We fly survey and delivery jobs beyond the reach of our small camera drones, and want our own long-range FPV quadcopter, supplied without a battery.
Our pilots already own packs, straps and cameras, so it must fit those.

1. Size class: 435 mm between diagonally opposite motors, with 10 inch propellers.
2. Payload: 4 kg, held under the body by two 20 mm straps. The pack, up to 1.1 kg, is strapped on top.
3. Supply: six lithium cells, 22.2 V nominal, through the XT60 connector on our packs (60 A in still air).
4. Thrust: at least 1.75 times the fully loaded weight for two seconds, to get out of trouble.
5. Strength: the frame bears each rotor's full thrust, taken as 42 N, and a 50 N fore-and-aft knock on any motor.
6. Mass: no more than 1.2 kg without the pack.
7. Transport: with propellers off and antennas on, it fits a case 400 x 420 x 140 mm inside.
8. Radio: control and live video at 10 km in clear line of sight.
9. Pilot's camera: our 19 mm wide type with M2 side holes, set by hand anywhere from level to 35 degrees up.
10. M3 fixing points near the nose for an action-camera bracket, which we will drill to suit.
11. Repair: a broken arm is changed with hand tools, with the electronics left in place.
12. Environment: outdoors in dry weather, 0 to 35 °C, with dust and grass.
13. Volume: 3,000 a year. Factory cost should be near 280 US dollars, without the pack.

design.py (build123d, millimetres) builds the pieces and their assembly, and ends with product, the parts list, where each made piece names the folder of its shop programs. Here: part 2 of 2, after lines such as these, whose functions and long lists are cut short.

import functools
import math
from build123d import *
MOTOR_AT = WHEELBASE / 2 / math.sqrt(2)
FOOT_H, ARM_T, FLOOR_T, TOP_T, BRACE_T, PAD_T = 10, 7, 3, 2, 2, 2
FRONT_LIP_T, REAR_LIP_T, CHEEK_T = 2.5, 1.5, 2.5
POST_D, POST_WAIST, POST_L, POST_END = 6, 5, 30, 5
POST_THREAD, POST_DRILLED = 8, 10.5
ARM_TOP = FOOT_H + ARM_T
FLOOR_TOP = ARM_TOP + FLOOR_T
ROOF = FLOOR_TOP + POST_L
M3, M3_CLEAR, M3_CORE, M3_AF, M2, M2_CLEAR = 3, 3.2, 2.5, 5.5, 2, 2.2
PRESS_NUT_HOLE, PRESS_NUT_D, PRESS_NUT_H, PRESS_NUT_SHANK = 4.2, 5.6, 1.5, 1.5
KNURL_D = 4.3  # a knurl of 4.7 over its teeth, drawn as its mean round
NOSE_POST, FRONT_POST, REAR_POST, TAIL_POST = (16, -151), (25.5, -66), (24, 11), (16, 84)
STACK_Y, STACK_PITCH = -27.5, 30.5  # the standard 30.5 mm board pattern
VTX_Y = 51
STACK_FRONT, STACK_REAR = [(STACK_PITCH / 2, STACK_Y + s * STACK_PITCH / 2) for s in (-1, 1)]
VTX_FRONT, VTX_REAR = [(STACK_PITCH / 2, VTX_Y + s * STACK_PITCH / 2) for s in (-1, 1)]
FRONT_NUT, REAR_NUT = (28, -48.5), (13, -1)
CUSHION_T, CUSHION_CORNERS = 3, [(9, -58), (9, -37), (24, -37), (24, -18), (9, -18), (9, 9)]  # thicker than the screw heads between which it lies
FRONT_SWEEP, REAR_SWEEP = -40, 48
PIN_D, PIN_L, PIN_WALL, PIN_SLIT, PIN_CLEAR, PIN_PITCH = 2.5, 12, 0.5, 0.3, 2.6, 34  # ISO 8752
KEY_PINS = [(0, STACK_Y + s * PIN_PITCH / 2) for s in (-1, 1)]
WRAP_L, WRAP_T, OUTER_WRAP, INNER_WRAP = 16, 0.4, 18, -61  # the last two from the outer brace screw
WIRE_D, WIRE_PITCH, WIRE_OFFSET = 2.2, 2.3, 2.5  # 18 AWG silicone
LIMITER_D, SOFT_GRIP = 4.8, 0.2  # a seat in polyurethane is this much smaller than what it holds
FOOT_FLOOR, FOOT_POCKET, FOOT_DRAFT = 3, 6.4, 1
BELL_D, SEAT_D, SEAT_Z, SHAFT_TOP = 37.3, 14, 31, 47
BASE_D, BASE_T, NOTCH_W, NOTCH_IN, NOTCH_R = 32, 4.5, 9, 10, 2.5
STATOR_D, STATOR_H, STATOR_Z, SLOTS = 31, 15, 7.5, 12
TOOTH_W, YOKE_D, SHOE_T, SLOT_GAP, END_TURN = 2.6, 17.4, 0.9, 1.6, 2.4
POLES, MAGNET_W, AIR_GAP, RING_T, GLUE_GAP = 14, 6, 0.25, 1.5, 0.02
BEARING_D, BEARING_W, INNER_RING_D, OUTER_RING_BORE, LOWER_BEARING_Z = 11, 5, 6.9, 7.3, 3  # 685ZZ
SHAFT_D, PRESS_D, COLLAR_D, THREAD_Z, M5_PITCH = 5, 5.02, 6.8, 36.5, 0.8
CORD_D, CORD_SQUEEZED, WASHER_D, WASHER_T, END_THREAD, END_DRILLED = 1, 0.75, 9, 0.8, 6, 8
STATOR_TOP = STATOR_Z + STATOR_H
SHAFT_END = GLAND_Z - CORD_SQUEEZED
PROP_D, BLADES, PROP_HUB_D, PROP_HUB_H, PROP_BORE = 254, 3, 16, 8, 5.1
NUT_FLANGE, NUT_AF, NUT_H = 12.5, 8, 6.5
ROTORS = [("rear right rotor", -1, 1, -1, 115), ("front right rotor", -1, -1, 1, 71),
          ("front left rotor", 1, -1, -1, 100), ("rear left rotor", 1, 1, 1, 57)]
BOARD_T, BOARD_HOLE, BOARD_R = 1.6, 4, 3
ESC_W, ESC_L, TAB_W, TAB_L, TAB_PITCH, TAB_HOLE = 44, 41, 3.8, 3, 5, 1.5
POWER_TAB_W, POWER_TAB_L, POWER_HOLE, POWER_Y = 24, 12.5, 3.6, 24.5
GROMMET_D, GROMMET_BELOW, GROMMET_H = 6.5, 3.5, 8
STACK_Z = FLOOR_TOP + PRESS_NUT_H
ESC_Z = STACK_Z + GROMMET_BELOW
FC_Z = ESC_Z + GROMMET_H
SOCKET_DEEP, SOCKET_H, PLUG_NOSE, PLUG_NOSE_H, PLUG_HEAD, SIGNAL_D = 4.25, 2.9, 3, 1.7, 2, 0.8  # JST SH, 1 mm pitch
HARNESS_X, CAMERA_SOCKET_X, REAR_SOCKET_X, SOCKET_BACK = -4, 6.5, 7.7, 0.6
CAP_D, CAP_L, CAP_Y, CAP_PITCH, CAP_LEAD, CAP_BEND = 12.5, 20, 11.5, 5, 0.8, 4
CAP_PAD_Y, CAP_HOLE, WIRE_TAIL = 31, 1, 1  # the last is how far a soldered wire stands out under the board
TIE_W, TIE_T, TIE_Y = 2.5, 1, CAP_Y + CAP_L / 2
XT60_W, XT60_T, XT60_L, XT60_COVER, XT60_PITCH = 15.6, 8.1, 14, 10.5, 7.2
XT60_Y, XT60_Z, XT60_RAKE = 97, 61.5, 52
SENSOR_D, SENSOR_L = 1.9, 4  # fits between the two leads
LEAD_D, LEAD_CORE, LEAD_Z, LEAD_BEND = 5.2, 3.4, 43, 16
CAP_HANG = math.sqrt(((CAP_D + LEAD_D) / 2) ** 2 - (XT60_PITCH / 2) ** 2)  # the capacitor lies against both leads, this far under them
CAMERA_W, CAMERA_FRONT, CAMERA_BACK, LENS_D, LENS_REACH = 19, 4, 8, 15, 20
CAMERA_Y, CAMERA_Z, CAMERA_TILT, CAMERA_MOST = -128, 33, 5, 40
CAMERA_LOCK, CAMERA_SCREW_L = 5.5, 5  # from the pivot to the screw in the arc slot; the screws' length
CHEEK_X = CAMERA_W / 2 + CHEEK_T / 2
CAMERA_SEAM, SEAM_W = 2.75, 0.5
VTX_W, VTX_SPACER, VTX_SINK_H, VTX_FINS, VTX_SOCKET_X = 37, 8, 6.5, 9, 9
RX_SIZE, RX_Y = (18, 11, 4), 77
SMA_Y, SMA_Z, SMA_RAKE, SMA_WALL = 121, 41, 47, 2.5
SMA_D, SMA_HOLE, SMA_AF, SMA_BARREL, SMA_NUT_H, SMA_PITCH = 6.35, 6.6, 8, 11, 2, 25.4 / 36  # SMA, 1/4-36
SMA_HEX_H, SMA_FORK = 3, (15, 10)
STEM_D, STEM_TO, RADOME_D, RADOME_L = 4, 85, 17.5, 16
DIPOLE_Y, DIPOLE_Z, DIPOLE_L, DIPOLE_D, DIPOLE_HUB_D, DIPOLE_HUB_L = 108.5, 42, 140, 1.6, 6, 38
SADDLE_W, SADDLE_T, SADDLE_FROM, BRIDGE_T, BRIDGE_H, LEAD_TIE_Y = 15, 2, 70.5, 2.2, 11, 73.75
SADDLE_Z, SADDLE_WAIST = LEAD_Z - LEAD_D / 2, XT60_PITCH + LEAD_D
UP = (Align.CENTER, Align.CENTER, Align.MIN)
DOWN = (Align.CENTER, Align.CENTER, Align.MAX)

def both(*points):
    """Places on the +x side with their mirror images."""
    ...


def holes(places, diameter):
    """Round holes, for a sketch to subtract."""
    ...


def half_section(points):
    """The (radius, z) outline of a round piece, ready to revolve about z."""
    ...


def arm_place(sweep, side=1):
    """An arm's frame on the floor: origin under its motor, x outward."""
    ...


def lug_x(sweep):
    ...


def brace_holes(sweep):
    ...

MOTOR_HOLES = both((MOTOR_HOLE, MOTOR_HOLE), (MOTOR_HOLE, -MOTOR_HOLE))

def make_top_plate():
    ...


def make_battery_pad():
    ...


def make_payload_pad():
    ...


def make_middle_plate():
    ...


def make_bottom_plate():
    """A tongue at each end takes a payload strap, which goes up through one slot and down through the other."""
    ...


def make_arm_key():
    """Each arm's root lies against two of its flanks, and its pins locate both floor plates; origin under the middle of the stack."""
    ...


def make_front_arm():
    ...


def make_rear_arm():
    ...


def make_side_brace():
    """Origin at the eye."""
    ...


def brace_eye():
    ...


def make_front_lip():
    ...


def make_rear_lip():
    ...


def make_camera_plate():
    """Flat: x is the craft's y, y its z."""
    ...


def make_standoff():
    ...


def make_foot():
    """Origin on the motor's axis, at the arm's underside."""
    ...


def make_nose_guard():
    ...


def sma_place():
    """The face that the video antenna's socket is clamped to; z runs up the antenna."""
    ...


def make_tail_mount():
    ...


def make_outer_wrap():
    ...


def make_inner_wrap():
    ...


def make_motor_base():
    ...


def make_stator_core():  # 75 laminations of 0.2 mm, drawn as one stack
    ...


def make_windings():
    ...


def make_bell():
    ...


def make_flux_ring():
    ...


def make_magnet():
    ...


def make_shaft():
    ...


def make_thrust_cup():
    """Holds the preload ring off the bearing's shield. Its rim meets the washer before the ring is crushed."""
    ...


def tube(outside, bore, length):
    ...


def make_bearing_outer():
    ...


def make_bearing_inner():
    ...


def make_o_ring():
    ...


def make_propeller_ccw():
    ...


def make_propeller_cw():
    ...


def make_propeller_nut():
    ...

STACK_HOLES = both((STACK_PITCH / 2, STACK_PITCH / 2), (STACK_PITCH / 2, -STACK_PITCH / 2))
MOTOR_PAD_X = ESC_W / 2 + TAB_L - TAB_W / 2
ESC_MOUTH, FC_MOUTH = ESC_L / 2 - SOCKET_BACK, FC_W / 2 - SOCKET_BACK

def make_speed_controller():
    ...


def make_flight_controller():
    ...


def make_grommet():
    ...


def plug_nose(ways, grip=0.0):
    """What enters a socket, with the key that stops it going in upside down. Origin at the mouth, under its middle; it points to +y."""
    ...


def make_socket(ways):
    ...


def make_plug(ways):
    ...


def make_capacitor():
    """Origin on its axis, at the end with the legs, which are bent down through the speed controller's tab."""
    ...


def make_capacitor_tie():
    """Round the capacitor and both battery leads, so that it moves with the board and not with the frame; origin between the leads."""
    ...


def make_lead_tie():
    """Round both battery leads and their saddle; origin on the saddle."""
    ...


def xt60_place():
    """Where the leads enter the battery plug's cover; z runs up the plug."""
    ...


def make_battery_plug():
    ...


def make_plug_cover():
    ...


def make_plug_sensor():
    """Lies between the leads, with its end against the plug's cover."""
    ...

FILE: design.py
def make_battery_lead():
    """From the speed controller's tab, over the transmitter and up to the plug; in the plane x = 0 of the craft."""
    end = (xt60_place() * Pos(0, 0, XT60_COVER - 4)).position
    start = Vector(0, STACK_Y + POWER_Y, ESC_Z + BOARD_T)
    knee = Vector(0, end.Y - (end.Z - LEAD_Z) / math.tan(math.radians(XT60_RAKE)), LEAD_Z)
    with BuildPart() as lead:
        with BuildLine():
            FilletPolyline(start, (0, start.Y, LEAD_Z), knee, end, radius=LEAD_BEND)
        with BuildSketch(Plane(start)):
            Circle(LEAD_D / 2)
        sweep()
        with Locations(start):
            Cylinder(LEAD_CORE / 2, BOARD_T + WIRE_TAIL, align=DOWN)
    return lead.part


# ---------------------------------------------------------------- camera, radios, antennas
CAMERA_PLUG = Pos(0, CAMERA_BACK, 2) * Rot(0, 0, 180)
VTX_PLUG = Pos(VTX_SOCKET_X, -VTX_W / 2, BOARD_T)


def make_camera():
    """Origin on the pivot; it looks along -y."""
    with BuildPart() as camera:
        with BuildSketch(Plane.XZ.offset(-CAMERA_BACK)):
            RectangleRounded(CAMERA_W, CAMERA_W, 1.5)
        extrude(amount=CAMERA_BACK + CAMERA_FRONT)
        with BuildSketch(Plane.XZ.offset(-CAMERA_SEAM)):  # the seam between case and back cover
            Rectangle(CAMERA_W, CAMERA_W)
            RectangleRounded(CAMERA_W - 2 * SEAM_W, CAMERA_W - 2 * SEAM_W, 1, mode=Mode.SUBTRACT)
        extrude(amount=SEAM_W / 2, both=True, mode=Mode.SUBTRACT)
        with Locations(Plane.XZ):
            Cylinder(LENS_D / 2 - 0.5, CAMERA_FRONT + 4, align=UP)  # lens holder
            Cylinder(6, LENS_REACH - 5, align=UP)  # M12 barrel
        with Locations(Plane.XZ.offset(CAMERA_FRONT + 4 + SEAM_W)):
            Cylinder(LENS_D / 2 - 0.5, 2, align=UP)  # lock ring
        with Locations(Plane.XZ.offset(LENS_REACH)):
            Cylinder(LENS_D / 2, 5, align=DOWN)
            Cylinder(LENS_D / 2 - 1.2, 1.5, align=DOWN, mode=Mode.SUBTRACT)
        with Locations(*[Pos(side * CAMERA_W / 2, y, 0) * Rot(0, side * 90, 0) for side in (1, -1) for y in (0, CAMERA_LOCK)]):
            Cylinder(M2 / 2, 3.5, align=DOWN, mode=Mode.SUBTRACT)
        add(CAMERA_PLUG * plug_nose(3), mode=Mode.SUBTRACT)
    return camera.part


def make_camera_lens():
    r = LENS_D / 2 - 1.2
    with BuildPart() as lens:
        with BuildSketch():
            with BuildLine():
                Polyline((0, -LENS_REACH - 1), (0, 1.5 - LENS_REACH), (r, 1.5 - LENS_REACH), (r, 0.5 - LENS_REACH))
                TangentArc((0, -LENS_REACH - 1), (r, 0.5 - LENS_REACH), tangent=(1, 0))
            make_face()
        revolve(axis=Axis.Y)
    return lens.part


def make_transmitter():
    with BuildPart() as board:
        with BuildSketch():
            RectangleRounded(VTX_W, VTX_W, BOARD_R)
            add(holes(STACK_HOLES, M3_CLEAR), mode=Mode.SUBTRACT)
        extrude(amount=BOARD_T)
        add(VTX_PLUG * make_socket(4))
        with Locations((0, VTX_W / 2 - 2, BOARD_T)):
            Box(4, 4, 3.5, align=UP)  # MMCX socket of the pigtail
    return board.part


def make_transmitter_sink():
    with BuildPart() as sink:
        with Locations((0, 0, BOARD_T)):
            Box(24, 26, 2.5, align=UP)
            with GridLocations(23 / (VTX_FINS - 1), 0, VTX_FINS, 1):
                Box(1, 26, VTX_SINK_H, align=UP)
    return sink.part


def make_receiver():
    with BuildPart() as receiver:
        Box(*RX_SIZE, align=UP)
        fillet(receiver.edges().filter_by(Axis.X), 1)
    return receiver.part


def hexagon(across, height, z=0.0):
    with BuildPart() as part:
        with BuildSketch(Plane.XY.offset(z)):
            RegularPolygon(across / 2, 6, major_radius=False)
        extrude(amount=height)
    return part.part


def make_antenna_socket():
    with BuildPart() as socket:
        add(Rot(0, 0, 30) * hexagon(SMA_AF, SMA_HEX_H, -SMA_WALL - SMA_HEX_H))
        with Locations((0, 0, -SMA_WALL)):
            Cylinder(SMA_D / 2, SMA_BARREL, align=UP)
            Cylinder(2, 7, align=DOWN)
    return socket.part


def make_antenna_nut():
    with BuildPart() as nut:
        add(hexagon(SMA_AF, SMA_NUT_H))
        Cylinder(SMA_D / 2, SMA_NUT_H, align=UP, mode=Mode.SUBTRACT)
    return nut.part


def make_antenna_plug():
    mouth, floor = SMA_NUT_H + 2, SMA_BARREL - SMA_WALL
    with BuildPart() as plug:
        add(hexagon(SMA_AF, 8, mouth))
        with Locations((0, 0, mouth)):
            Cylinder(3, 15, align=UP)
            Cylinder(SMA_D / 2, floor - mouth, align=UP, mode=Mode.SUBTRACT)
    return plug.part


def make_video_antenna():
    start = SMA_NUT_H + 17
    with BuildPart() as antenna:
        with Locations((0, 0, STEM_TO)):
            Cylinder(RADOME_D / 2, RADOME_L, align=UP)
            fillet(antenna.edges().filter_by(GeomType.CIRCLE), 1.2)
            Cylinder(STEM_D / 2, STEM_TO - start, align=DOWN)
            Cylinder(STEM_D / 2 + 0.8, 4, align=DOWN)
    return antenna.part


def make_dipole():
    with BuildPart() as dipole:
        with Locations(Plane.YZ):
            Cylinder(DIPOLE_D / 2, DIPOLE_L)
            Cylinder(DIPOLE_HUB_D / 2, DIPOLE_HUB_L)
        for side in (1, -1):
            with Locations(Pos(side * DIPOLE_L / 2, 0, 0) * Rot(0, side * 90, 0)):
                Cylinder(1.7, 10, align=DOWN)  # end caps
    return dipole.part


# ---------------------------------------------------------------- fasteners
def screw(diameter, length, head_d, head_h, key, top_d):
    with BuildPart() as part:
        r, tip = diameter / 2, 0.12 * diameter
        revolve(half_section([(0, -length), (r - tip, -length), (r, tip - length), (r, 0), (head_d / 2, 0), (head_d / 2, 0.25 * head_h),
                              ((2 * head_d + top_d) / 6 + 0.1, 0.7 * head_h), (top_d / 2, head_h), (0, head_h)]), Axis.Z)
        add(hexagon(key, 0.6 * head_h, 0.4 * head_h), mode=Mode.SUBTRACT)
    return part.part


def make_button_screw(length):
    return screw(M3, length, 5.7, 1.65, 2, 2.8)


def make_camera_screw():
    with BuildPart() as part:
        Cylinder(M2 / 2, CAMERA_SCREW_L, align=DOWN)
        Cylinder(1.9, 2, align=UP)
        add(hexagon(1.5, 1.1, 0.9), mode=Mode.SUBTRACT)
    return part.part


def make_lock_nut():
    with BuildPart() as nut:
        add(hexagon(M3_AF, 2.4))
        Cylinder(2.6, 4, align=UP)
        chamfer(nut.edges().group_by(Axis.Z)[-1], 0.4)
        Cylinder(M3 / 2, 4, align=UP, mode=Mode.SUBTRACT)
    return nut.part


def make_press_nut():
    with BuildPart() as nut:
        Cylinder(PRESS_NUT_D / 2, PRESS_NUT_H, align=UP)
        Cylinder(KNURL_D / 2, PRESS_NUT_SHANK, align=DOWN)
        Cylinder(M3 / 2, 4 * PRESS_NUT_H, mode=Mode.SUBTRACT)
    return nut.part


def make_washer():
    return tube(WASHER_D, M3_CLEAR, WASHER_T)


def make_spring_pin():
    with BuildPart() as pin:
        Cylinder(PIN_D / 2, PIN_L)
        chamfer(pin.edges().filter_by(GeomType.CIRCLE), PIN_WALL, PIN_WALL / 2)
        Cylinder(PIN_D / 2 - PIN_WALL, PIN_L, mode=Mode.SUBTRACT)
        with Locations((0, -PIN_D / 2)):
            Box(PIN_SLIT, PIN_D, PIN_L, mode=Mode.SUBTRACT)
    return pin.part


def make_foot_sleeve():
    """Takes a motor screw's load past the soft foot, so that the screw stays tight and short of the windings."""
    return tube(LIMITER_D, M3_CLEAR, FOOT_FLOOR)


def make_spacer():
    with BuildPart() as spacer:
        Cylinder(0.59 * M3_AF, VTX_SPACER, align=UP)
        chamfer(spacer.edges().filter_by(GeomType.CIRCLE), 0.08 * M3_AF)
        add(Rot(0, 0, 30) * hexagon(M3_AF, VTX_SPACER), mode=Mode.INTERSECT)
        Cylinder(M3 / 2, VTX_SPACER, align=UP, mode=Mode.SUBTRACT)
    return spacer.part


if __name__ == "__main__":
    FLIP = Rot(0, 180, 0)
    TURN = Rot(0, 0, 180)
    arms = [(FRONT_SWEEP if y < 0 else REAR_SWEEP, x) for _, x, y, _, _ in ROTORS]
    stators = [Pos(0, 0, ARM_TOP) * arm_place(*each) for each in arms]
    rotors = [Pos(x * MOTOR_AT, y * MOTOR_AT, ARM_TOP) * Rot(0, 0, angle) for _, x, y, _, angle in ROTORS]
    bearings = [Pos(0, 0, z) for z in (LOWER_BEARING_Z, STATOR_TOP - BEARING_W)]
    posts = both(NOSE_POST, FRONT_POST, REAR_POST, TAIL_POST)
    stack = both(STACK_FRONT, STACK_REAR)
    spacers = both(VTX_FRONT, VTX_REAR)
    brace_screws = both(*brace_holes(FRONT_SWEEP), *brace_holes(REAR_SWEEP))
    under = FOOT_H - FLOOR_T
    eye = brace_eye()
    cheek = Plane.YZ.location
    camera_at = Pos(0, CAMERA_Y, CAMERA_Z) * Rot(-CAMERA_TILT, 0, 0)
    camera_screws = [camera_at * Pos(side * (CAMERA_W / 2 + CHEEK_T), y, 0) * Rot(0, side * 90, 0) for y in (0, CAMERA_LOCK) for side in (1, -1)]
    vtx_at = Pos(0, VTX_Y, FLOOR_TOP + VTX_SPACER)
    harness_ends = [Pos(HARNESS_X, STACK_Y - ESC_MOUTH, ESC_Z + BOARD_T), Pos(HARNESS_X, STACK_Y - FC_MOUTH, FC_Z + BOARD_T)]
    camera_ends = [Pos(CAMERA_SOCKET_X, STACK_Y - FC_MOUTH, FC_Z + BOARD_T), camera_at * CAMERA_PLUG]
    radio_ends = [Pos(REAR_SOCKET_X, STACK_Y + FC_MOUTH, FC_Z + BOARD_T) * TURN, vtx_at * VTX_PLUG]
    receiver_end = Pos(-REAR_SOCKET_X, STACK_Y + FC_MOUTH, FC_Z + BOARD_T) * TURN

    def outer_side(sweep, side):
        """The side of an arm, in its own y, that is away from the brace."""
        return side * math.copysign(1, sweep)

    def wraps(from_lug):
        return [at * Pos(lug_x(sweep) + from_lug, 0, 0) * Rot(0, 0, 90 + 90 * outer_side(sweep, side)) for at, (sweep, side) in zip(stators, arms)]

    front_arm, rear_arm, brace, camera_plate = make_front_arm(), make_rear_arm(), make_side_brace(), make_camera_plate()
    standoff, foot, foot_sleeve, outer_wrap, inner_wrap = make_standoff(), make_foot(), make_foot_sleeve(), make_outer_wrap(), make_inner_wrap()
    base, core, windings, bell, ring, magnet, shaft = make_motor_base(), make_stator_core(), make_windings(), make_bell(), make_flux_ring(), make_magnet(), make_shaft()
    outer_ring, inner_ring, o_ring, washer, prop_nut = make_bearing_outer(), make_bearing_inner(), make_o_ring(), make_washer(), make_propeller_nut()
    lock_nut, press_nut, grommet, spacer, camera_screw, lead = make_lock_nut(), make_press_nut(), make_grommet(), make_spacer(), make_camera_screw(), make_battery_lead()
    spring_pin, thrust_cup, propeller_cw = make_spring_pin(), make_thrust_cup(), make_propeller_cw()
    button = {length: make_button_screw(length) for length in (5, 6, 10, 14, 16, 20, 35)}
    socket, plug = ({ways: make(ways) for ways in (3, 4, 5, 8)} for make in (make_socket, make_plug))

    assembly = Compound(children=[
        Pos(0, 0, ARM_TOP) * make_middle_plate(),  # Middle plate-1
        Pos(0, 0, under) * make_bottom_plate(),  # Bottom plate-1
        Pos(0, 0, ROOF) * make_top_plate(),  # Top plate-1
        Pos(0, 0, ROOF + TOP_T) * make_battery_pad(),  # Battery pad-1
        Pos(0, 0, under - CUSHION_T) * make_payload_pad(),  # Payload pad-1
        Pos(0, STACK_Y, FOOT_H) * make_arm_key(),  # Arm key-1
        *[Pos(x, y, FOOT_H + ARM_T / 2) * spring_pin for x, y in KEY_PINS],  # Key pin
        Pos(0, 0, FOOT_H) * arm_place(FRONT_SWEEP) * front_arm,  # Front arm-1
        Pos(0, 0, ARM_TOP) * FLIP * arm_place(FRONT_SWEEP) * front_arm,  # Front arm-2
        Pos(0, 0, FOOT_H) * arm_place(REAR_SWEEP) * rear_arm,  # Rear arm-1
        Pos(0, 0, ARM_TOP) * FLIP * arm_place(REAR_SWEEP) * rear_arm,  # Rear arm-2
        Pos(0, 0, ARM_TOP) * Pos(eye) * brace,  # Side brace-1
        Pos(0, 0, ARM_TOP + BRACE_T) * FLIP * Pos(eye) * brace,  # Side brace-2
        Pos(0, NOSE_POST[1], ARM_TOP - FRONT_LIP_T) * make_front_lip(),  # Front lip-1
        Pos(0, TAIL_POST[1], ARM_TOP - REAR_LIP_T) * TURN * make_rear_lip(),  # Rear lip-1
        *[Pos(side * CHEEK_X - CHEEK_T / 2, 0, 0) * cheek * camera_plate for side in (1, -1)],  # Camera plate
        *[Pos(x, y, FLOOR_TOP) * standoff for x, y in posts],  # Standoff
        *[at * Pos(0, 0, -ARM_T) * foot for at in stators],  # Foot
        *[at * Pos(x, y, -ARM_T - FOOT_FLOOR) * foot_sleeve for at in stators for x, y in MOTOR_HOLES],  # Foot sleeve
        Pos(0, NOSE_POST[1], FLOOR_TOP) * make_nose_guard(),  # Nose guard-1
        Pos(0, TAIL_POST[1], FLOOR_TOP) * make_tail_mount(),  # Tail mount-1
        *[at * outer_wrap for at in wraps(OUTER_WRAP)],  # Outer wrap
        *[at * inner_wrap for at in wraps(INNER_WRAP)],  # Inner wrap
        *[Pos(x, y, FLOOR_TOP) * press_nut for x, y in both(FRONT_NUT, REAR_NUT) + stack],  # Press nut
        *[Pos(x, y, under) * FLIP * button[16] for x, y in both(FRONT_NUT, REAR_NUT)],  # Arm screw
        *[Pos(x, y, under) * FLIP * button[20] for x, y in both(FRONT_POST, REAR_POST)],  # Standoff screw
        *[Pos(x, y, under) * FLIP * button[35] for x, y in stack],  # Stack screw
        *[Pos(x, y, ARM_TOP - t) * FLIP * button[10] for post, t in ((NOSE_POST, FRONT_LIP_T), (TAIL_POST, REAR_LIP_T)) for x, y in both(post)],  # Lip screw
        *[Pos(x, y, ROOF + TOP_T) * button[6] for x, y in posts],  # Top screw
        *[Pos(x, y, ARM_TOP + BRACE_T) * button[14] for x, y in brace_screws],  # Brace screw
        *[Pos(x, y, FOOT_H) * FLIP * lock_nut for x, y in brace_screws],  # Brace nut
        *[at * Pos(x, y, -ARM_T - FOOT_FLOOR) * FLIP * button[14] for at in stators for x, y in MOTOR_HOLES],  # Motor screw
        *[at * base for at in stators],  # Motor base
        *[at * core for at in stators],  # Stator core
        *[at * windings for at in stators],  # Motor windings
        *[at * seat * outer_ring for at in stators for seat in bearings],  # Bearing outer ring
        *[at * seat * inner_ring for at in rotors for seat in bearings],  # Bearing inner ring
        *[at * shaft for at in rotors],  # Motor shaft
        *[at * bell for at in rotors],  # Motor bell
        *[at * ring for at in rotors],  # Flux ring
        *[at * Rot(0, 0, 360 / POLES * k) * magnet for at in rotors for k in range(POLES)],  # Magnet
        *[at * thrust_cup for at in rotors],  # Thrust cup
        *[at * Pos(0, 0, SHAFT_END + CORD_SQUEEZED / 2) * o_ring for at in rotors],  # Preload ring
        *[at * Pos(0, 0, SHAFT_END - WASHER_T) * washer for at in rotors],  # Shaft washer
        *[at * Pos(0, 0, SHAFT_END - WASHER_T) * FLIP * button[5] for at in rotors],  # Shaft screw
        *[at * Pos(0, 0, SEAT_Z) * propeller_cw for at in rotors[0::2]],  # Propeller CW
        *[at * Pos(0, 0, SEAT_Z) * make_propeller_ccw() for at in rotors[1::2]],  # Propeller CCW
        *[at * Pos(0, 0, SEAT_Z + PROP_HUB_H) * prop_nut for at in rotors],  # Propeller nut
        Pos(0, STACK_Y, ESC_Z) * make_speed_controller(),  # Speed controller-1
        Pos(0, STACK_Y, FC_Z) * make_flight_controller(),  # Flight controller-1
        *[Pos(x, y, STACK_Z + k * GROMMET_H) * grommet for k in (0, 1) for x, y in stack],  # Grommet
        *[Pos(x, y, STACK_Z + 2 * GROMMET_H) * lock_nut for x, y in stack],  # Stack nut
        *[at * socket[8] for at in harness_ends],  # Harness socket
        *[at * plug[8] for at in harness_ends],  # Harness plug
        camera_ends[0] * socket[3],  # Video socket-1
        *[at * plug[3] for at in camera_ends],  # Video plug
        radio_ends[0] * socket[4],  # Radio socket-1
        *[at * plug[4] for at in radio_ends],  # Radio plug
        receiver_end * socket[5],  # Receiver socket-1
        receiver_end * plug[5],  # Receiver plug-1
        Pos(0, CAP_Y, LEAD_Z - CAP_HANG) * make_capacitor(),  # Capacitor-1
        Pos(0, TIE_Y, LEAD_Z) * make_capacitor_tie(),  # Capacitor tie-1
        Pos(0, LEAD_TIE_Y, SADDLE_Z) * make_lead_tie(),  # Lead tie-1
        Pos(XT60_PITCH / 2, 0, 0) * lead,  # Plus lead-1
        Pos(-XT60_PITCH / 2, 0, 0) * lead,  # Minus lead-1
        xt60_place() * make_battery_plug(),  # Battery plug-1
        xt60_place() * make_plug_cover(),  # Plug cover-1
        xt60_place() * make_plug_sensor(),  # Plug sensor-1
        camera_at * make_camera(),  # Camera-1
        camera_at * make_camera_lens(),  # Camera lens-1
        *[at * camera_screw for at in camera_screws],  # Camera screw
        *[Pos(x, y, FLOOR_TOP) * spacer for x, y in spacers],  # Spacer
        *[Pos(x, y, ARM_TOP) * FLIP * button[6] for x, y in spacers],  # Spacer screw
        *[Pos(x, y, FLOOR_TOP + VTX_SPACER + BOARD_T) * button[5] for x, y in spacers],  # Transmitter screw
        vtx_at * make_transmitter(),  # Video transmitter-1
        vtx_at * make_transmitter_sink(),  # Transmitter heat sink-1
        Pos(0, RX_Y, FLOOR_TOP) * make_receiver(),  # Receiver-1
        sma_place() * make_antenna_socket(),  # Antenna socket-1
        sma_place() * make_antenna_nut(),  # Antenna nut-1
        sma_place() * make_antenna_plug(),  # Antenna plug-1
        sma_place() * make_video_antenna(),  # Video antenna-1
        Pos(0, DIPOLE_Y, DIPOLE_Z) * make_dipole(),  # Dipole antenna-1
    ])

    # ------------------------------------------------------------ cables
    def spot(at, point, way, body="frame"):
        """A point of a cable, given in the coordinates of the piece at that place."""
        here = (at * Pos(*point)).position
        return [body, list(here), list(((at * Pos(Vector(*point) + Vector(*way))).position - here).normalized())]

    def motor_lead(at, sweep, side, k):
        """k: 1 for the lead furthest from the brace, -1 for the nearest."""
        out, rear, frame = outer_side(sweep, side), math.copysign(1, sweep), Location()
        lane, z, inward = out * (WIRE_OFFSET + k * WIRE_PITCH), WIRE_D / 2 + 0.1, (-1, 0, 0)
        run = [spot(at, (-NOTCH_IN - 1, out * k * WIRE_PITCH, STATOR_Z - END_TURN - WIRE_D / 2), (-1, 0, -0.4)), spot(at, (-21, out * (0.5 + k * WIRE_PITCH), z + 0.1), (-1, 0.1 * out, 0)),
               *[spot(at, (lug_x(sweep) + along, lane, z), inward) for along in (OUTER_WRAP + WRAP_L / 2, OUTER_WRAP - WRAP_L / 2, INNER_WRAP - WRAP_L / 2 - 1)]]
        pad = (side * MOTOR_PAD_X, STACK_Y + rear * (1.5 + k) * TAB_PITCH, ESC_Z + BOARD_T + WIRE_D / 2)
        if rear > 0:  # round the standoff
            run += [spot(frame, (side * (33 - k * WIRE_PITCH), 12, FLOOR_TOP + 3.5), (-0.25 * side, -1, 0.15)), spot(frame, (side * (31.5 - k * WIRE_PITCH), pad[1] + 12, pad[2]), (-0.1 * side, -1, 0.1))]
        else:
            run += [spot(at, (-156, lane + out, 9), (-1, 0, 0.3))]
        return {"d": WIRE_D, "finish": "black rubber", "through": run + [spot(frame, pad, (-side, -0.6 * rear, 0))]}

    def leaving(at, x, body="frame"):
        return spot(at, (x, -PLUG_HEAD, SOCKET_H / 2), (0, -1, 0), body)

    def entering(at, x, body="frame"):
        return spot(at, (x, -PLUG_HEAD, SOCKET_H / 2), (0, 1, 0), body)

    def loom(colours, route):
        """One wire for each way of a plug; route gives the points of the wire that lies x from the middle. A way with no colour stays empty."""
        return [{"d": SIGNAL_D, "finish": f"{colour} plastic", "through": route(k - (len(colours) - 1) / 2)} for k, colour in enumerate(colours) if colour]

    def free(point, way):
        return spot(Location(), point, way)

    rx_z, aft = FLOOR_TOP + RX_SIZE[2] / 2, (0, 1, 0)
    cables = [
        *[motor_lead(at, sweep, side, k) for at, (sweep, side) in zip(stators, arms) for k in (1, 0, -1)],
        *loom(["red", "black", "yellow", "blue", "white", "white", "white", "white"], lambda x: [
            leaving(harness_ends[0], x), spot(harness_ends[0], (x, -6, (SOCKET_H + GROMMET_H) / 2), (0, 0, 1)), entering(harness_ends[1], x)]),
        *loom(["red", "black", "orange"], lambda x: [
            leaving(camera_ends[0], x), free((4 + x, -78, 26), (0, -1, 0)), free((2 + x, -103, 30), (-0.1, -1, 0.2)), entering(camera_ends[1], -x, "camera")]),
        *loom(["green", "yellow", "black", "red"], lambda x: [
            leaving(radio_ends[0], -x), free((x + 9, 1, 35.5), (0.1, 1, -0.15)), free((x + 9.7, TIE_Y, 32), (0, 1, -0.15)), entering(radio_ends[1], x)]),
        *loom([None, "white", "yellow", "black", "red"], lambda x: [
            leaving(receiver_end, -x), free((x - 9.5, 1, 35.5), (-0.1, 1, -0.2)), free((x - 10.2, 12, 32), (0, 1, -0.5)),
            free((x - 10.2, 33, 24), aft), free((x - 5.5, RX_Y - RX_SIZE[1] / 2, rx_z), aft)]),
        *loom(["white", "black"], lambda x: [  # the plug sensor's, in the gap between the battery leads
            spot(xt60_place(), (x, 0, -SENSOR_L), (0, 0, -1)), spot(xt60_place(), (x, 0, -13), (0, 0, -1)), free((x, LEAD_TIE_Y, LEAD_Z), (0, -1, 0)),
            free((x, TIE_Y, LEAD_Z), (0, -1, 0)), free((x, 1.7, 38.3), (0, -1, -1)), free((x, 1, ESC_Z + BOARD_T), (0, 0, -1))]),
        {"d": 1.8, "finish": "brown plastic", "through": [spot(vtx_at, (0, VTX_W / 2, BOARD_T + 1.75), aft), free((0, 98, 27), aft), spot(sma_place(), (0, 0, -SMA_WALL - 7), (0, 0, 1))]},
        {"d": 1.2, "finish": "black plastic", "through": [free((4, RX_Y + RX_SIZE[1] / 2, rx_z), aft), free((0, DIPOLE_Y - DIPOLE_HUB_D / 2, DIPOLE_Z), aft)]},
    ]

    # ------------------------------------------------------------ order of assembly
    def copies(name, first, last=None):
        return [f"{name}-{n}" for n in range(first, (last or first) + 1)]

    def put(names, way, travel=40, **more):
        return {"put": names, "from": list(way), "travel": travel, **more}

    def facing(at, way):
        return spot(at, (0, 0, 0), way)[2]

    ABOVE, BELOW = (0, 0, 1), (0, 0, -1)
    up_antenna, up_plug = facing(sma_place(), ABOVE), facing(xt60_place(), ABOVE)

    def magnets(n):
        return copies("Magnet", POLES * (n - 1) + 1, POLES * n)

    def rotor_copies(n):
        turning = ["Motor shaft", "Motor bell", "Flux ring", "Thrust cup", "Preload ring", "Shaft washer", "Shaft screw", "Propeller nut"]
        return [f"{name}-{n}" for name in turning] + magnets(n) + copies("Bearing inner ring", 2 * n - 1, 2 * n) + [f"Propeller {'CW' if n % 2 else 'CCW'}-{(n + 1) // 2}"]

    def motor_steps(n):
        return [
            # Once its glue has set, each rotor is spun and balanced to G6.3 with epoxy putty inside the ring's lower lip; the putty isn't drawn
            {"group": f"rotor {n}", "steps": [{"put": [f"Motor bell-{n}"]}, put([f"Motor shaft-{n}"], BELOW, 50), put([f"Flux ring-{n}"], BELOW), put(magnets(n), BELOW)]},
            {"group": f"motor {n}", "steps": [
                {"put": [f"Motor base-{n}"]}, put([f"Bearing outer ring-{2 * n - 1}", f"Bearing inner ring-{2 * n - 1}"], BELOW),
                put([f"Bearing outer ring-{2 * n}", f"Bearing inner ring-{2 * n}"], ABOVE), put([f"Stator core-{n}", f"Motor windings-{n}"], ABOVE),
                put([f"@rotor {n}"], ABOVE), *[put([f"{name}-{n}"], BELOW) for name in ("Thrust cup", "Preload ring", "Shaft washer", "Shaft screw")]]},
            {"group": f"foot {n}", "steps": [{"put": [f"Foot-{n}"]}, put(copies("Foot sleeve", 4 * n - 3, 4 * n), ABOVE)]},
            put([f"@motor {n}"], ABOVE), put([f"@foot {n}"], BELOW), put(copies("Motor screw", 4 * n - 3, 4 * n), BELOW)]

    order = [
        {"put": ["Middle plate-1"]}, put(copies("Press nut", 1, 8), ABOVE),
        # The middle plate lies on its back: the key stands in it on its pins, the arms lie against the key, and the pins guide the bottom plate
        {"group": "key", "steps": [{"put": ["Arm key-1"]}, put(copies("Key pin", 1, 2), BELOW)]}, put(["@key"], BELOW),
        put(copies("Front arm", 1, 2) + copies("Rear arm", 1, 2), BELOW), put(["Bottom plate-1"], BELOW),
        put(copies("Arm screw", 1, 4) + copies("Stack screw", 1, 4), BELOW), put(["Front lip-1", "Rear lip-1"], BELOW),
        put(copies("Standoff", 1, 8), ABOVE), put(copies("Standoff screw", 1, 4) + copies("Lip screw", 1, 4), BELOW),
        put(copies("Side brace", 1, 2), ABOVE), put(copies("Brace screw", 1, 8), ABOVE), put(copies("Brace nut", 1, 8), BELOW),
        *[step for n in range(1, 5) for step in motor_steps(n)],
        put(copies("Spacer", 1, 4), ABOVE), put(copies("Spacer screw", 1, 4), BELOW),
        {"group": "transmitter", "steps": [{"put": ["Video transmitter-1", "Transmitter heat sink-1"]}, put(["Radio plug-2"], (0, -1, 0), 8)]},
        put(["@transmitter"], ABOVE), put(copies("Transmitter screw", 1, 4), ABOVE), put(["Receiver-1"], ABOVE),
        {"group": "tail", "steps": [{"put": ["Tail mount-1"]}, put(["Antenna socket-1"], [-v for v in up_antenna], 15), put(["Antenna nut-1"], up_antenna),
                                    put(["Dipole antenna-1"], (1, 0, 0), 100)]},
        put(["@tail"], ABOVE),
        # The cover waits further down the leads while they are soldered into the plug's bare cups; then it is slid up and snaps on
        {"group": "battery lead", "steps": [{"put": ["Plus lead-1", "Minus lead-1"]}, put(["Plug cover-1"], up_plug, 20),
                                            put(["Battery plug-1"], up_plug, 20, aside={"Plug cover-1": [-XT60_COVER * v for v in up_plug]}),
                                            put(["Plug sensor-1"], facing(xt60_place(), (0, -1, -1)), 20)]},
        # Both boards come lacquered, with sockets, barometer and solder tabs masked; the tabs get their coat once all leads are on
        # Capacitor and battery leads are soldered from the underside of the loose, preheated board
        {"group": "speed controller", "steps": [{"put": ["Speed controller-1"]}, put(["Harness socket-1"], ABOVE), put(["Capacitor-1"], ABOVE), put(["@battery lead"], ABOVE),
                                                {"put": ["Capacitor tie-1"], "in_place": "tied"}, put(copies("Grommet", 1, 4), ABOVE)]},
        put(["@speed controller"], ABOVE), {"put": ["Lead tie-1"], "in_place": "tied"},
        {"group": "flight controller", "steps": [{"put": ["Flight controller-1"]}, put(["Harness socket-2", "Video socket-1", "Radio socket-1", "Receiver socket-1"], ABOVE),
                                                 put(copies("Grommet", 5, 8), ABOVE), put(["Radio plug-1", "Receiver plug-1"], aft, 8)]},
        put(["@flight controller"], ABOVE), put(copies("Stack nut", 1, 4), ABOVE), put([*copies("Harness plug", 1, 2), "Video plug-1"], (0, -1, 0), 8),
        {"group": "camera", "steps": [
            {"put": ["Camera-1", "Camera lens-1"]}, put(["Video plug-2"], facing(camera_at, aft), 8), put(["Camera plate-1"], (1, 0, 0)), put(["Camera plate-2"], (-1, 0, 0)),
            put(["Camera screw-1", "Camera screw-3"], (1, 0, 0)), put(["Camera screw-2", "Camera screw-4"], (-1, 0, 0))]},
        put(["Nose guard-1"], ABOVE), put(["@camera"], ABOVE), put(["Antenna plug-1", "Video antenna-1"], up_antenna),
        {"put": copies("Outer wrap", 1, 4) + copies("Inner wrap", 1, 4), "in_place": "wound"},
        put(["Top plate-1"], ABOVE, 60), put(copies("Top screw", 1, 8), ABOVE), put(["Battery pad-1"], ABOVE), put(["Payload pad-1"], BELOW),
        put(copies("Propeller CW", 1, 2) + copies("Propeller CCW", 1, 2), ABOVE), put(copies("Propeller nut", 1, 4), ABOVE),
    ]

    # ------------------------------------------------------------ pieces
    def thread(male, d, pitch, start, end):
        return {"male": male, "d": d, "pitch": pitch, "from": list(start), "to": list(end)}

    def made(folder, material, finish, *threads):
        return {"folder": folder, "material": material, "finish": finish, **({"threads": list(threads)} if threads else {})}

    def bought(name, material, finish, grams, *threads, **more):
        return {"bought": name, "material": material, "finish": finish, "grams": grams, **({"threads": list(threads)} if threads else {}), **more}

    def carbon(folder):
        return made(folder, "phenolic laminate", "#2c2d30 plastic")

    def button_screw(length, finish="blackened steel"):
        return {"bought": f"ISO7380 M3x{length}", "finish": finish}

    STATOR = "brushless motor stator 3115, wound, 12 slots, 900 KV, 25.2 V, 68 A peak"
    CAMERA = "FPV camera 19 mm, 5 V 0.6 W, brass M2 inserts"
    VTX = "video transmitter module 5.8 GHz 2.5 W, 10 V 1 A"
    ANTENNA = "video antenna 5.8 GHz, SMA plug"
    arm_copies = ["Rear arm-2", "Front arm-2", "Front arm-1", "Rear arm-1"]

    product = {
        "name": "Long-range FPV quadcopter, 10 inch",
        "yearly": 3000,
        "pieces": {
            "Top plate": made("top_plate", "FR4", "#2c2d30 plastic"), "Middle plate": made("middle_plate", "FR4", "#2c2d30 plastic"), "Bottom plate": carbon("bottom_plate"),
            "Front arm": carbon("front_arm"), "Rear arm": carbon("rear_arm"), "Arm key": carbon("arm_key"), "Side brace": carbon("side_brace"),
            "Front lip": carbon("front_lip"), "Rear lip": carbon("rear_lip"), "Camera plate": carbon("camera_plate"),
            "Battery pad": made("battery_pad", "rubber EPDM", "#3a3b3f rubber"), "Payload pad": made("payload_pad", "rubber EPDM", "#3a3b3f rubber"),
            "Standoff": made("standoff", "aluminium 6061-T6", "black anodised", *[thread(False, M3, 0.5, (0, 0, z), (0, 0, abs(z - POST_THREAD))) for z in (0, POST_L)]),
            "Foot": made("foot", "TPU", "black plastic"),
            "Nose guard": made("nose_guard", "TPU", "black plastic"),
            "Tail mount": made("tail_mount", "TPU", "black plastic"),
            "Motor base": made("motor_base", "aluminium 7075-T6", "black anodised", *[thread(False, M3, 0.5, (x, y, 0), (x, y, BASE_T)) for x, y in MOTOR_HOLES]),
            "Motor bell": made("bell", "aluminium 7075-T6", "#2f9bd0 anodised"),
            "Flux ring": made("flux_ring", "mild steel S235", "black paint"),
            "Motor shaft": made("shaft", "stainless steel 420", "stainless steel", thread(True, SHAFT_D, M5_PITCH, (0, 0, SHAFT_TOP), (0, 0, THREAD_Z)),
                                thread(False, M3, 0.5, (0, 0, SHAFT_END), (0, 0, SHAFT_END + END_THREAD))),
            "Thrust cup": made("thrust_cup", "brass C360", "brass"),
            "Propeller CW": made("propeller_cw", "PA6-GF30", "#4b4b52 plastic"),
            "Propeller CCW": made("propeller_ccw", "PA6-GF30", "#4b4b52 plastic"),
            "Speed controller": made("speed_controller", "FR4", "black plastic"),
            "Flight controller": made("flight_controller", "FR4", "black plastic"),
            "Stator core": bought(STATOR, "electrical steel", "dark grey paint", 36),
            "Motor windings": bought(STATOR, "copper", "copper", 20),
            "Magnet": bought("arc magnet N52H 15 x 6 x 1.4", "neodymium", "nickel", 0.95),
            "Bearing outer ring": {"bought": "BEARING 685"}, "Bearing inner ring": {"bought": "BEARING 685"},
            "Preload ring": {"bought": "ORING 5x1"}, "Shaft screw": button_screw(5),
            "Shaft washer": bought("large or penny washer ISO7093 M3, 9 x 0.8, zinc steel", "mild steel", "zinc steel", 0.35),
            "Key pin": bought("slotted spring pin ISO 8752 2.5 x 12, heavy duty, 4.38 kN", "spring steel", "oiled spring steel", 0.27, flexible=True),
            "Propeller nut": bought("flanged nylon-insert lock nut M5", "steel", "blackened steel", 2.2, thread(False, SHAFT_D, M5_PITCH, (0, 0, 0), (0, 0, NUT_H))),
            "Press nut": bought("broaching press nut M3, knurled, for laminate", "steel", "zinc steel", 0.3, thread(False, M3, 0.5, (0, 0, -PRESS_NUT_SHANK), (0, 0, PRESS_NUT_H))),
            "Foot sleeve": bought("compression limiter for M3, 4.8 x 3, brass", "brass", "brass", 0.25),
            "Brace nut": {"bought": "ISO10511 M3"}, "Stack nut": {"bought": "ISO10511 M3"},
            "Arm screw": button_screw(16), "Standoff screw": button_screw(20), "Stack screw": button_screw(35), "Lip screw": button_screw(10),
            "Top screw": button_screw(6, "stainless steel"), "Brace screw": button_screw(14, "stainless steel"), "Motor screw": button_screw(14),
            "Spacer screw": button_screw(6), "Transmitter screw": button_screw(5),
            "Camera screw": bought("socket cap screw M2 x 5 with a thread lock patch", "steel", "blackened steel", 0.2, thread(True, M2, 0.4, (0, 0, 0), (0, 0, -CAMERA_SCREW_L))),
            "Spacer": bought("hexagon standoff M3 x 8, female-female, 5.5 across flats, brass", "brass", "brass", 1.4,
                             *[thread(False, M3, 0.5, (0, 0, z), (0, 0, VTX_SPACER / 2)) for z in (0, VTX_SPACER)]),
            "Grommet": bought("damping grommet M3 x 8 for a 4 mm hole", "silicone", "#8c1c24 rubber", 0.2),
            "Outer wrap": bought("cloth adhesive tape 16 mm, 90 long", "fabric", "black fabric", 0.2),
            "Inner wrap": bought("cloth adhesive tape 16 mm, 110 long", "fabric", "black fabric", 0.2),
            "Harness socket": bought("JST SH socket, 8 ways", "PA6", "white plastic", 0.2), "Harness plug": bought("JST SH plug, 8 ways, keyed", "PA6", "white plastic", 0.1),
            "Video socket": bought("JST SH socket, 3 ways", "PA6", "white plastic", 0.1), "Video plug": bought("JST SH plug, 3 ways, keyed", "PA6", "white plastic", 0.1),
            "Radio socket": bought("JST SH socket, 4 ways", "PA6", "white plastic", 0.1), "Radio plug": bought("JST SH plug, 4 ways, keyed", "PA6", "white plastic", 0.1),
            "Receiver socket": bought("JST SH socket, 5 ways", "PA6", "white plastic", 0.1), "Receiver plug": bought("JST SH plug, 5 ways, keyed", "PA6", "white plastic", 0.1),
            "Capacitor": bought("electrolytic capacitor 1000 uF 35 V, low ESR, 12.5 x 20", "aluminium", "black plastic", 3.8),
            "Capacitor tie": bought("cable tie 2.5 x 100, nylon, 80 N", "pa66", "black plastic", 0.2, flexible=True),
            "Lead tie": bought("cable tie 2.5 x 100, nylon, 80 N", "pa66", "black plastic", 0.2, flexible=True),
            "Plus lead": bought("silicone wire 10 AWG, red", "copper", "#a8473f rubber", 8.5), "Minus lead": bought("silicone wire 10 AWG, black", "copper", "black rubber", 8.5),
            "Battery plug": bought("battery connector XT60H male, 60 A", "PA6 and brass", "#f2c230 plastic", 3.5),
            "Plug cover": bought("snap-on cover for an XT60H", "PA6", "#55565a plastic", 1),
            "Plug sensor": bought("thermistor 10 kOhm, glass bead 1.9 x 4, with two insulated wires", "glass", "black plastic", 0.1),
            "Camera": bought(CAMERA, "ABS", "black plastic", 8, *[thread(False, M2, 0.4, (side * CAMERA_W / 2, y, 0), (side * (CAMERA_W / 2 - 3.5), y, 0)) for side in (1, -1) for y in (0, CAMERA_LOCK)]),
            "Camera lens": bought(CAMERA, "glass", "#5a4c58 plastic", 1),
            "Video transmitter": bought(VTX, "FR4", "#1d3a2a plastic", 9), "Transmitter heat sink": bought(VTX, "aluminium", "black anodised", 7),
            "Receiver": bought("radio receiver module 915 MHz, 5 V, in heat-shrink", "FR4", "black plastic", 1.5),
            "Antenna socket": bought("SMA bulkhead socket with pigtail", "brass", "gold", 3.5, thread(True, SMA_D, SMA_PITCH, (0, 0, SMA_BARREL - SMA_WALL), (0, 0, -SMA_WALL))),
            "Antenna nut": bought("SMA panel nut 1/4-36", "brass", "gold", 0.4, thread(False, SMA_D, SMA_PITCH, (0, 0, 0), (0, 0, SMA_NUT_H))),
            "Antenna plug": bought(ANTENNA, "brass", "gold", 3.5, thread(False, SMA_D, SMA_PITCH, (0, 0, SMA_NUT_H + 2), (0, 0, SMA_BARREL - SMA_WALL))),
            "Video antenna": bought(ANTENNA, "PC", "black plastic", 6),
            "Dipole antenna": bought("T dipole antenna 915 MHz", "TPE", "black plastic", 3.5),
        },
        "bodies": {"frame": ["Middle plate-1"], **{name: rotor_copies(n) for n, (name, *_) in enumerate(ROTORS, 1)},
                   "camera": ["Camera-1", "Camera lens-1", "Video plug-2", *copies("Camera screw", 1, 4)]},
        "joins": [
            *[[nut, "Middle plate-1", "press"] for nut in copies("Press nut", 1, 8)], *[[pin, "Arm key-1", "press"] for pin in copies("Key pin", 1, 2)],
            *[join for n in range(1, 5) for join in (
                # The outer rings are pressed in with retaining compound, which isn't listed
                *[[bearing, f"Motor base-{n}", "press"] for bearing in copies("Bearing outer ring", 2 * n - 1, 2 * n)],
                # The inner rings are a push fit on the ground journal, held between its collar and the thrust cup
                *[[bearing, f"Motor shaft-{n}", "press"] for bearing in copies("Bearing inner ring", 2 * n - 1, 2 * n)],
                [f"Stator core-{n}", f"Motor base-{n}", "glue"], [f"Motor shaft-{n}", f"Motor bell-{n}", "press"], [f"Flux ring-{n}", f"Motor bell-{n}", "glue"],
                *[[each, f"Flux ring-{n}", "glue"] for each in magnets(n)], [f"Shaft screw-{n}", f"Motor shaft-{n}", "glue"],
                *[[each, f"Foot-{n}", "press"] for each in copies("Foot sleeve", 4 * n - 3, 4 * n)],
                [f"Outer wrap-{n}", arm_copies[n - 1], "glue"], [f"Inner wrap-{n}", arm_copies[n - 1], "glue"])],
            ["Battery pad-1", "Top plate-1", "glue"], ["Payload pad-1", "Bottom plate-1", "glue"], ["Receiver-1", "Middle plate-1", "glue"],
            ["Dipole antenna-1", "Tail mount-1", "press"], ["Plug cover-1", "Battery plug-1", "snap"], ["Plug sensor-1", "Plug cover-1", "glue"],
            ["Capacitor tie-1", "Capacitor-1", "tie"], ["Lead tie-1", "Tail mount-1", "tie"],
            # The sockets are surface-mounted with the boards' other parts; the battery leads are supple wire, drawn as solids
            *[[part, "Speed controller-1", "solder"] for part in ("Harness socket-1", "Capacitor-1", "Plus lead-1", "Minus lead-1")],
            *[[part, "Flight controller-1", "solder"] for part in ("Harness socket-2", "Video socket-1", "Radio socket-1", "Receiver socket-1")],
            ["Plus lead-1", "Battery plug-1", "solder"], ["Minus lead-1", "Battery plug-1", "solder"],
            # The signal plugs hold by their friction ribs and contacts, and pull out by hand
            *[[f"{kind} plug-{n}", f"{kind} socket-{n}", "press"] for kind, n in (("Harness", 1), ("Harness", 2), ("Video", 1), ("Radio", 1), ("Receiver", 1))],
            ["Video plug-2", "Camera-1", "press"], ["Radio plug-2", "Video transmitter-1", "press"],
        ],
        "joints": [
            *[{"name": name, "type": "hinge", "on": "frame", "moves": name, "at": [x * MOTOR_AT, y * MOTOR_AT, ARM_TOP + STATOR_TOP], "axis": [0, 0, 1]} for name, x, y, _, _ in ROTORS],
            {"name": "camera tilt", "type": "hinge", "on": "frame", "moves": "camera", "at": [0, CAMERA_Y, CAMERA_Z], "axis": [-1, 0, 0],
             "range": [-CAMERA_TILT, CAMERA_MOST - CAMERA_TILT], "holds_by": ["Camera screw-1", "Camera plate-1"]},
        ],
        "stops": [{"joint": "camera tilt", "at": at, "between": ["Camera screw-3", "Camera plate-1"]} for at in (-CAMERA_TILT, CAMERA_MOST - CAMERA_TILT)],
        "drives": [{"joint": name, "by": [f"Stator core-{n}", f"Flux ring-{n}"], "rated": 0.4, "peak": 0.69, "speed": 84000} for n, (name, *_) in enumerate(ROTORS, 1)],
        "tools": [{"on": "Bottom plate-1", "at": [0, STACK_Y, under], "payload_kg": 4}],
        "balances": True,
        # Battery rail: six cells, 22.2 V (25.2 V full), 55 A in a hover with the payload; XT60 and two 10 AWG leads to the speed controller's tabs.
        #   The leads, the shunts (3.4 W each, of 6) and the 40 V transistors bear all four motors' peak, 260 A. The plug, rated 60 A in still air, doesn't:
        #   so each motor's processor reads the shunts, and together they hold the rail to 160 A for 3 s (thrust twice the loaded weight), then to 80 A.
        #   A suppressor diode clamps the rail. As on all such craft it has no fuse, and the pack no cut-off: volts, amperes and the plug's temperature show in the pilot's view.
        #   Each motor: one three-phase bridge of the speed controller, three 18 AWG leads; no brake or encoder, the rotor is sensed by back-EMF.
        #   The motor leads and the wires of receiver and plug sensor are soldered at their ends, and the coaxial leads plug in; all are drawn as plain cables
        #   Eight-way harness to the flight controller: battery (0.9 A, behind a 2 A fuse), ground, current, the battery plug's temperature, four throttle signals.
        # 10 V and 3.3 V, 0.1 A each, made on the speed controller: its gate drivers and processors.
        # 10 V, 1 A, made on the flight controller: video transmitter, four wires (supply, ground, video, control); coaxial pigtail to its antenna.
        # 5 V, 0.6 A, made on the flight controller: camera, three wires; receiver, four wires to a serial port; coaxial lead to its dipole.
        #   The receiver's plug has five ways, one empty, so that it can't enter the transmitter's 10 V socket.
        # 3.3 V, 0.25 A, made on the flight controller: processor, inertial sensor, barometer, log memory.
        # Stopping: the radio's arming switch, or loss of the link, stops all four bridges; pulling the XT60 isolates the craft.
        "cables": cables,
        "order": order,
        "show": [
            {"move": {"camera tilt": 25}, "seconds": 1},
            {"move": {name: hand * 360 for name, _, _, hand, _ in ROTORS}, "seconds": 1.5},
            {"move": {name: hand * 2880 for name, _, _, hand, _ in ROTORS}, "seconds": 3, "steady": True},
            {"move": {"camera tilt": 0}, "seconds": 0.8},
        ],
        # The pilot's battery is strapped round the top plate, and the payload is drawn against its pad by two straps through the bottom plate's slots;
        # they and their straps are not part of the craft. It has no landing legs: with a payload it starts from a stand
        "carries": [{"on": ["Battery pad-1"], "newtons": 11}, {"on": ["Bottom plate-1"], "newtons": 40}],
        "spec": {"grams": 1100, "volts": 22.2, "loads": [  # each rotor's full thrust, where it enters the arm
            {"on": f"Motor base-{n}", "newtons": 42, "way": [0, 0, 1], "at": [x * MOTOR_AT, y * MOTOR_AT, ARM_TOP]} for n, (_, x, y, _, _) in enumerate(ROTORS, 1)]},
    }
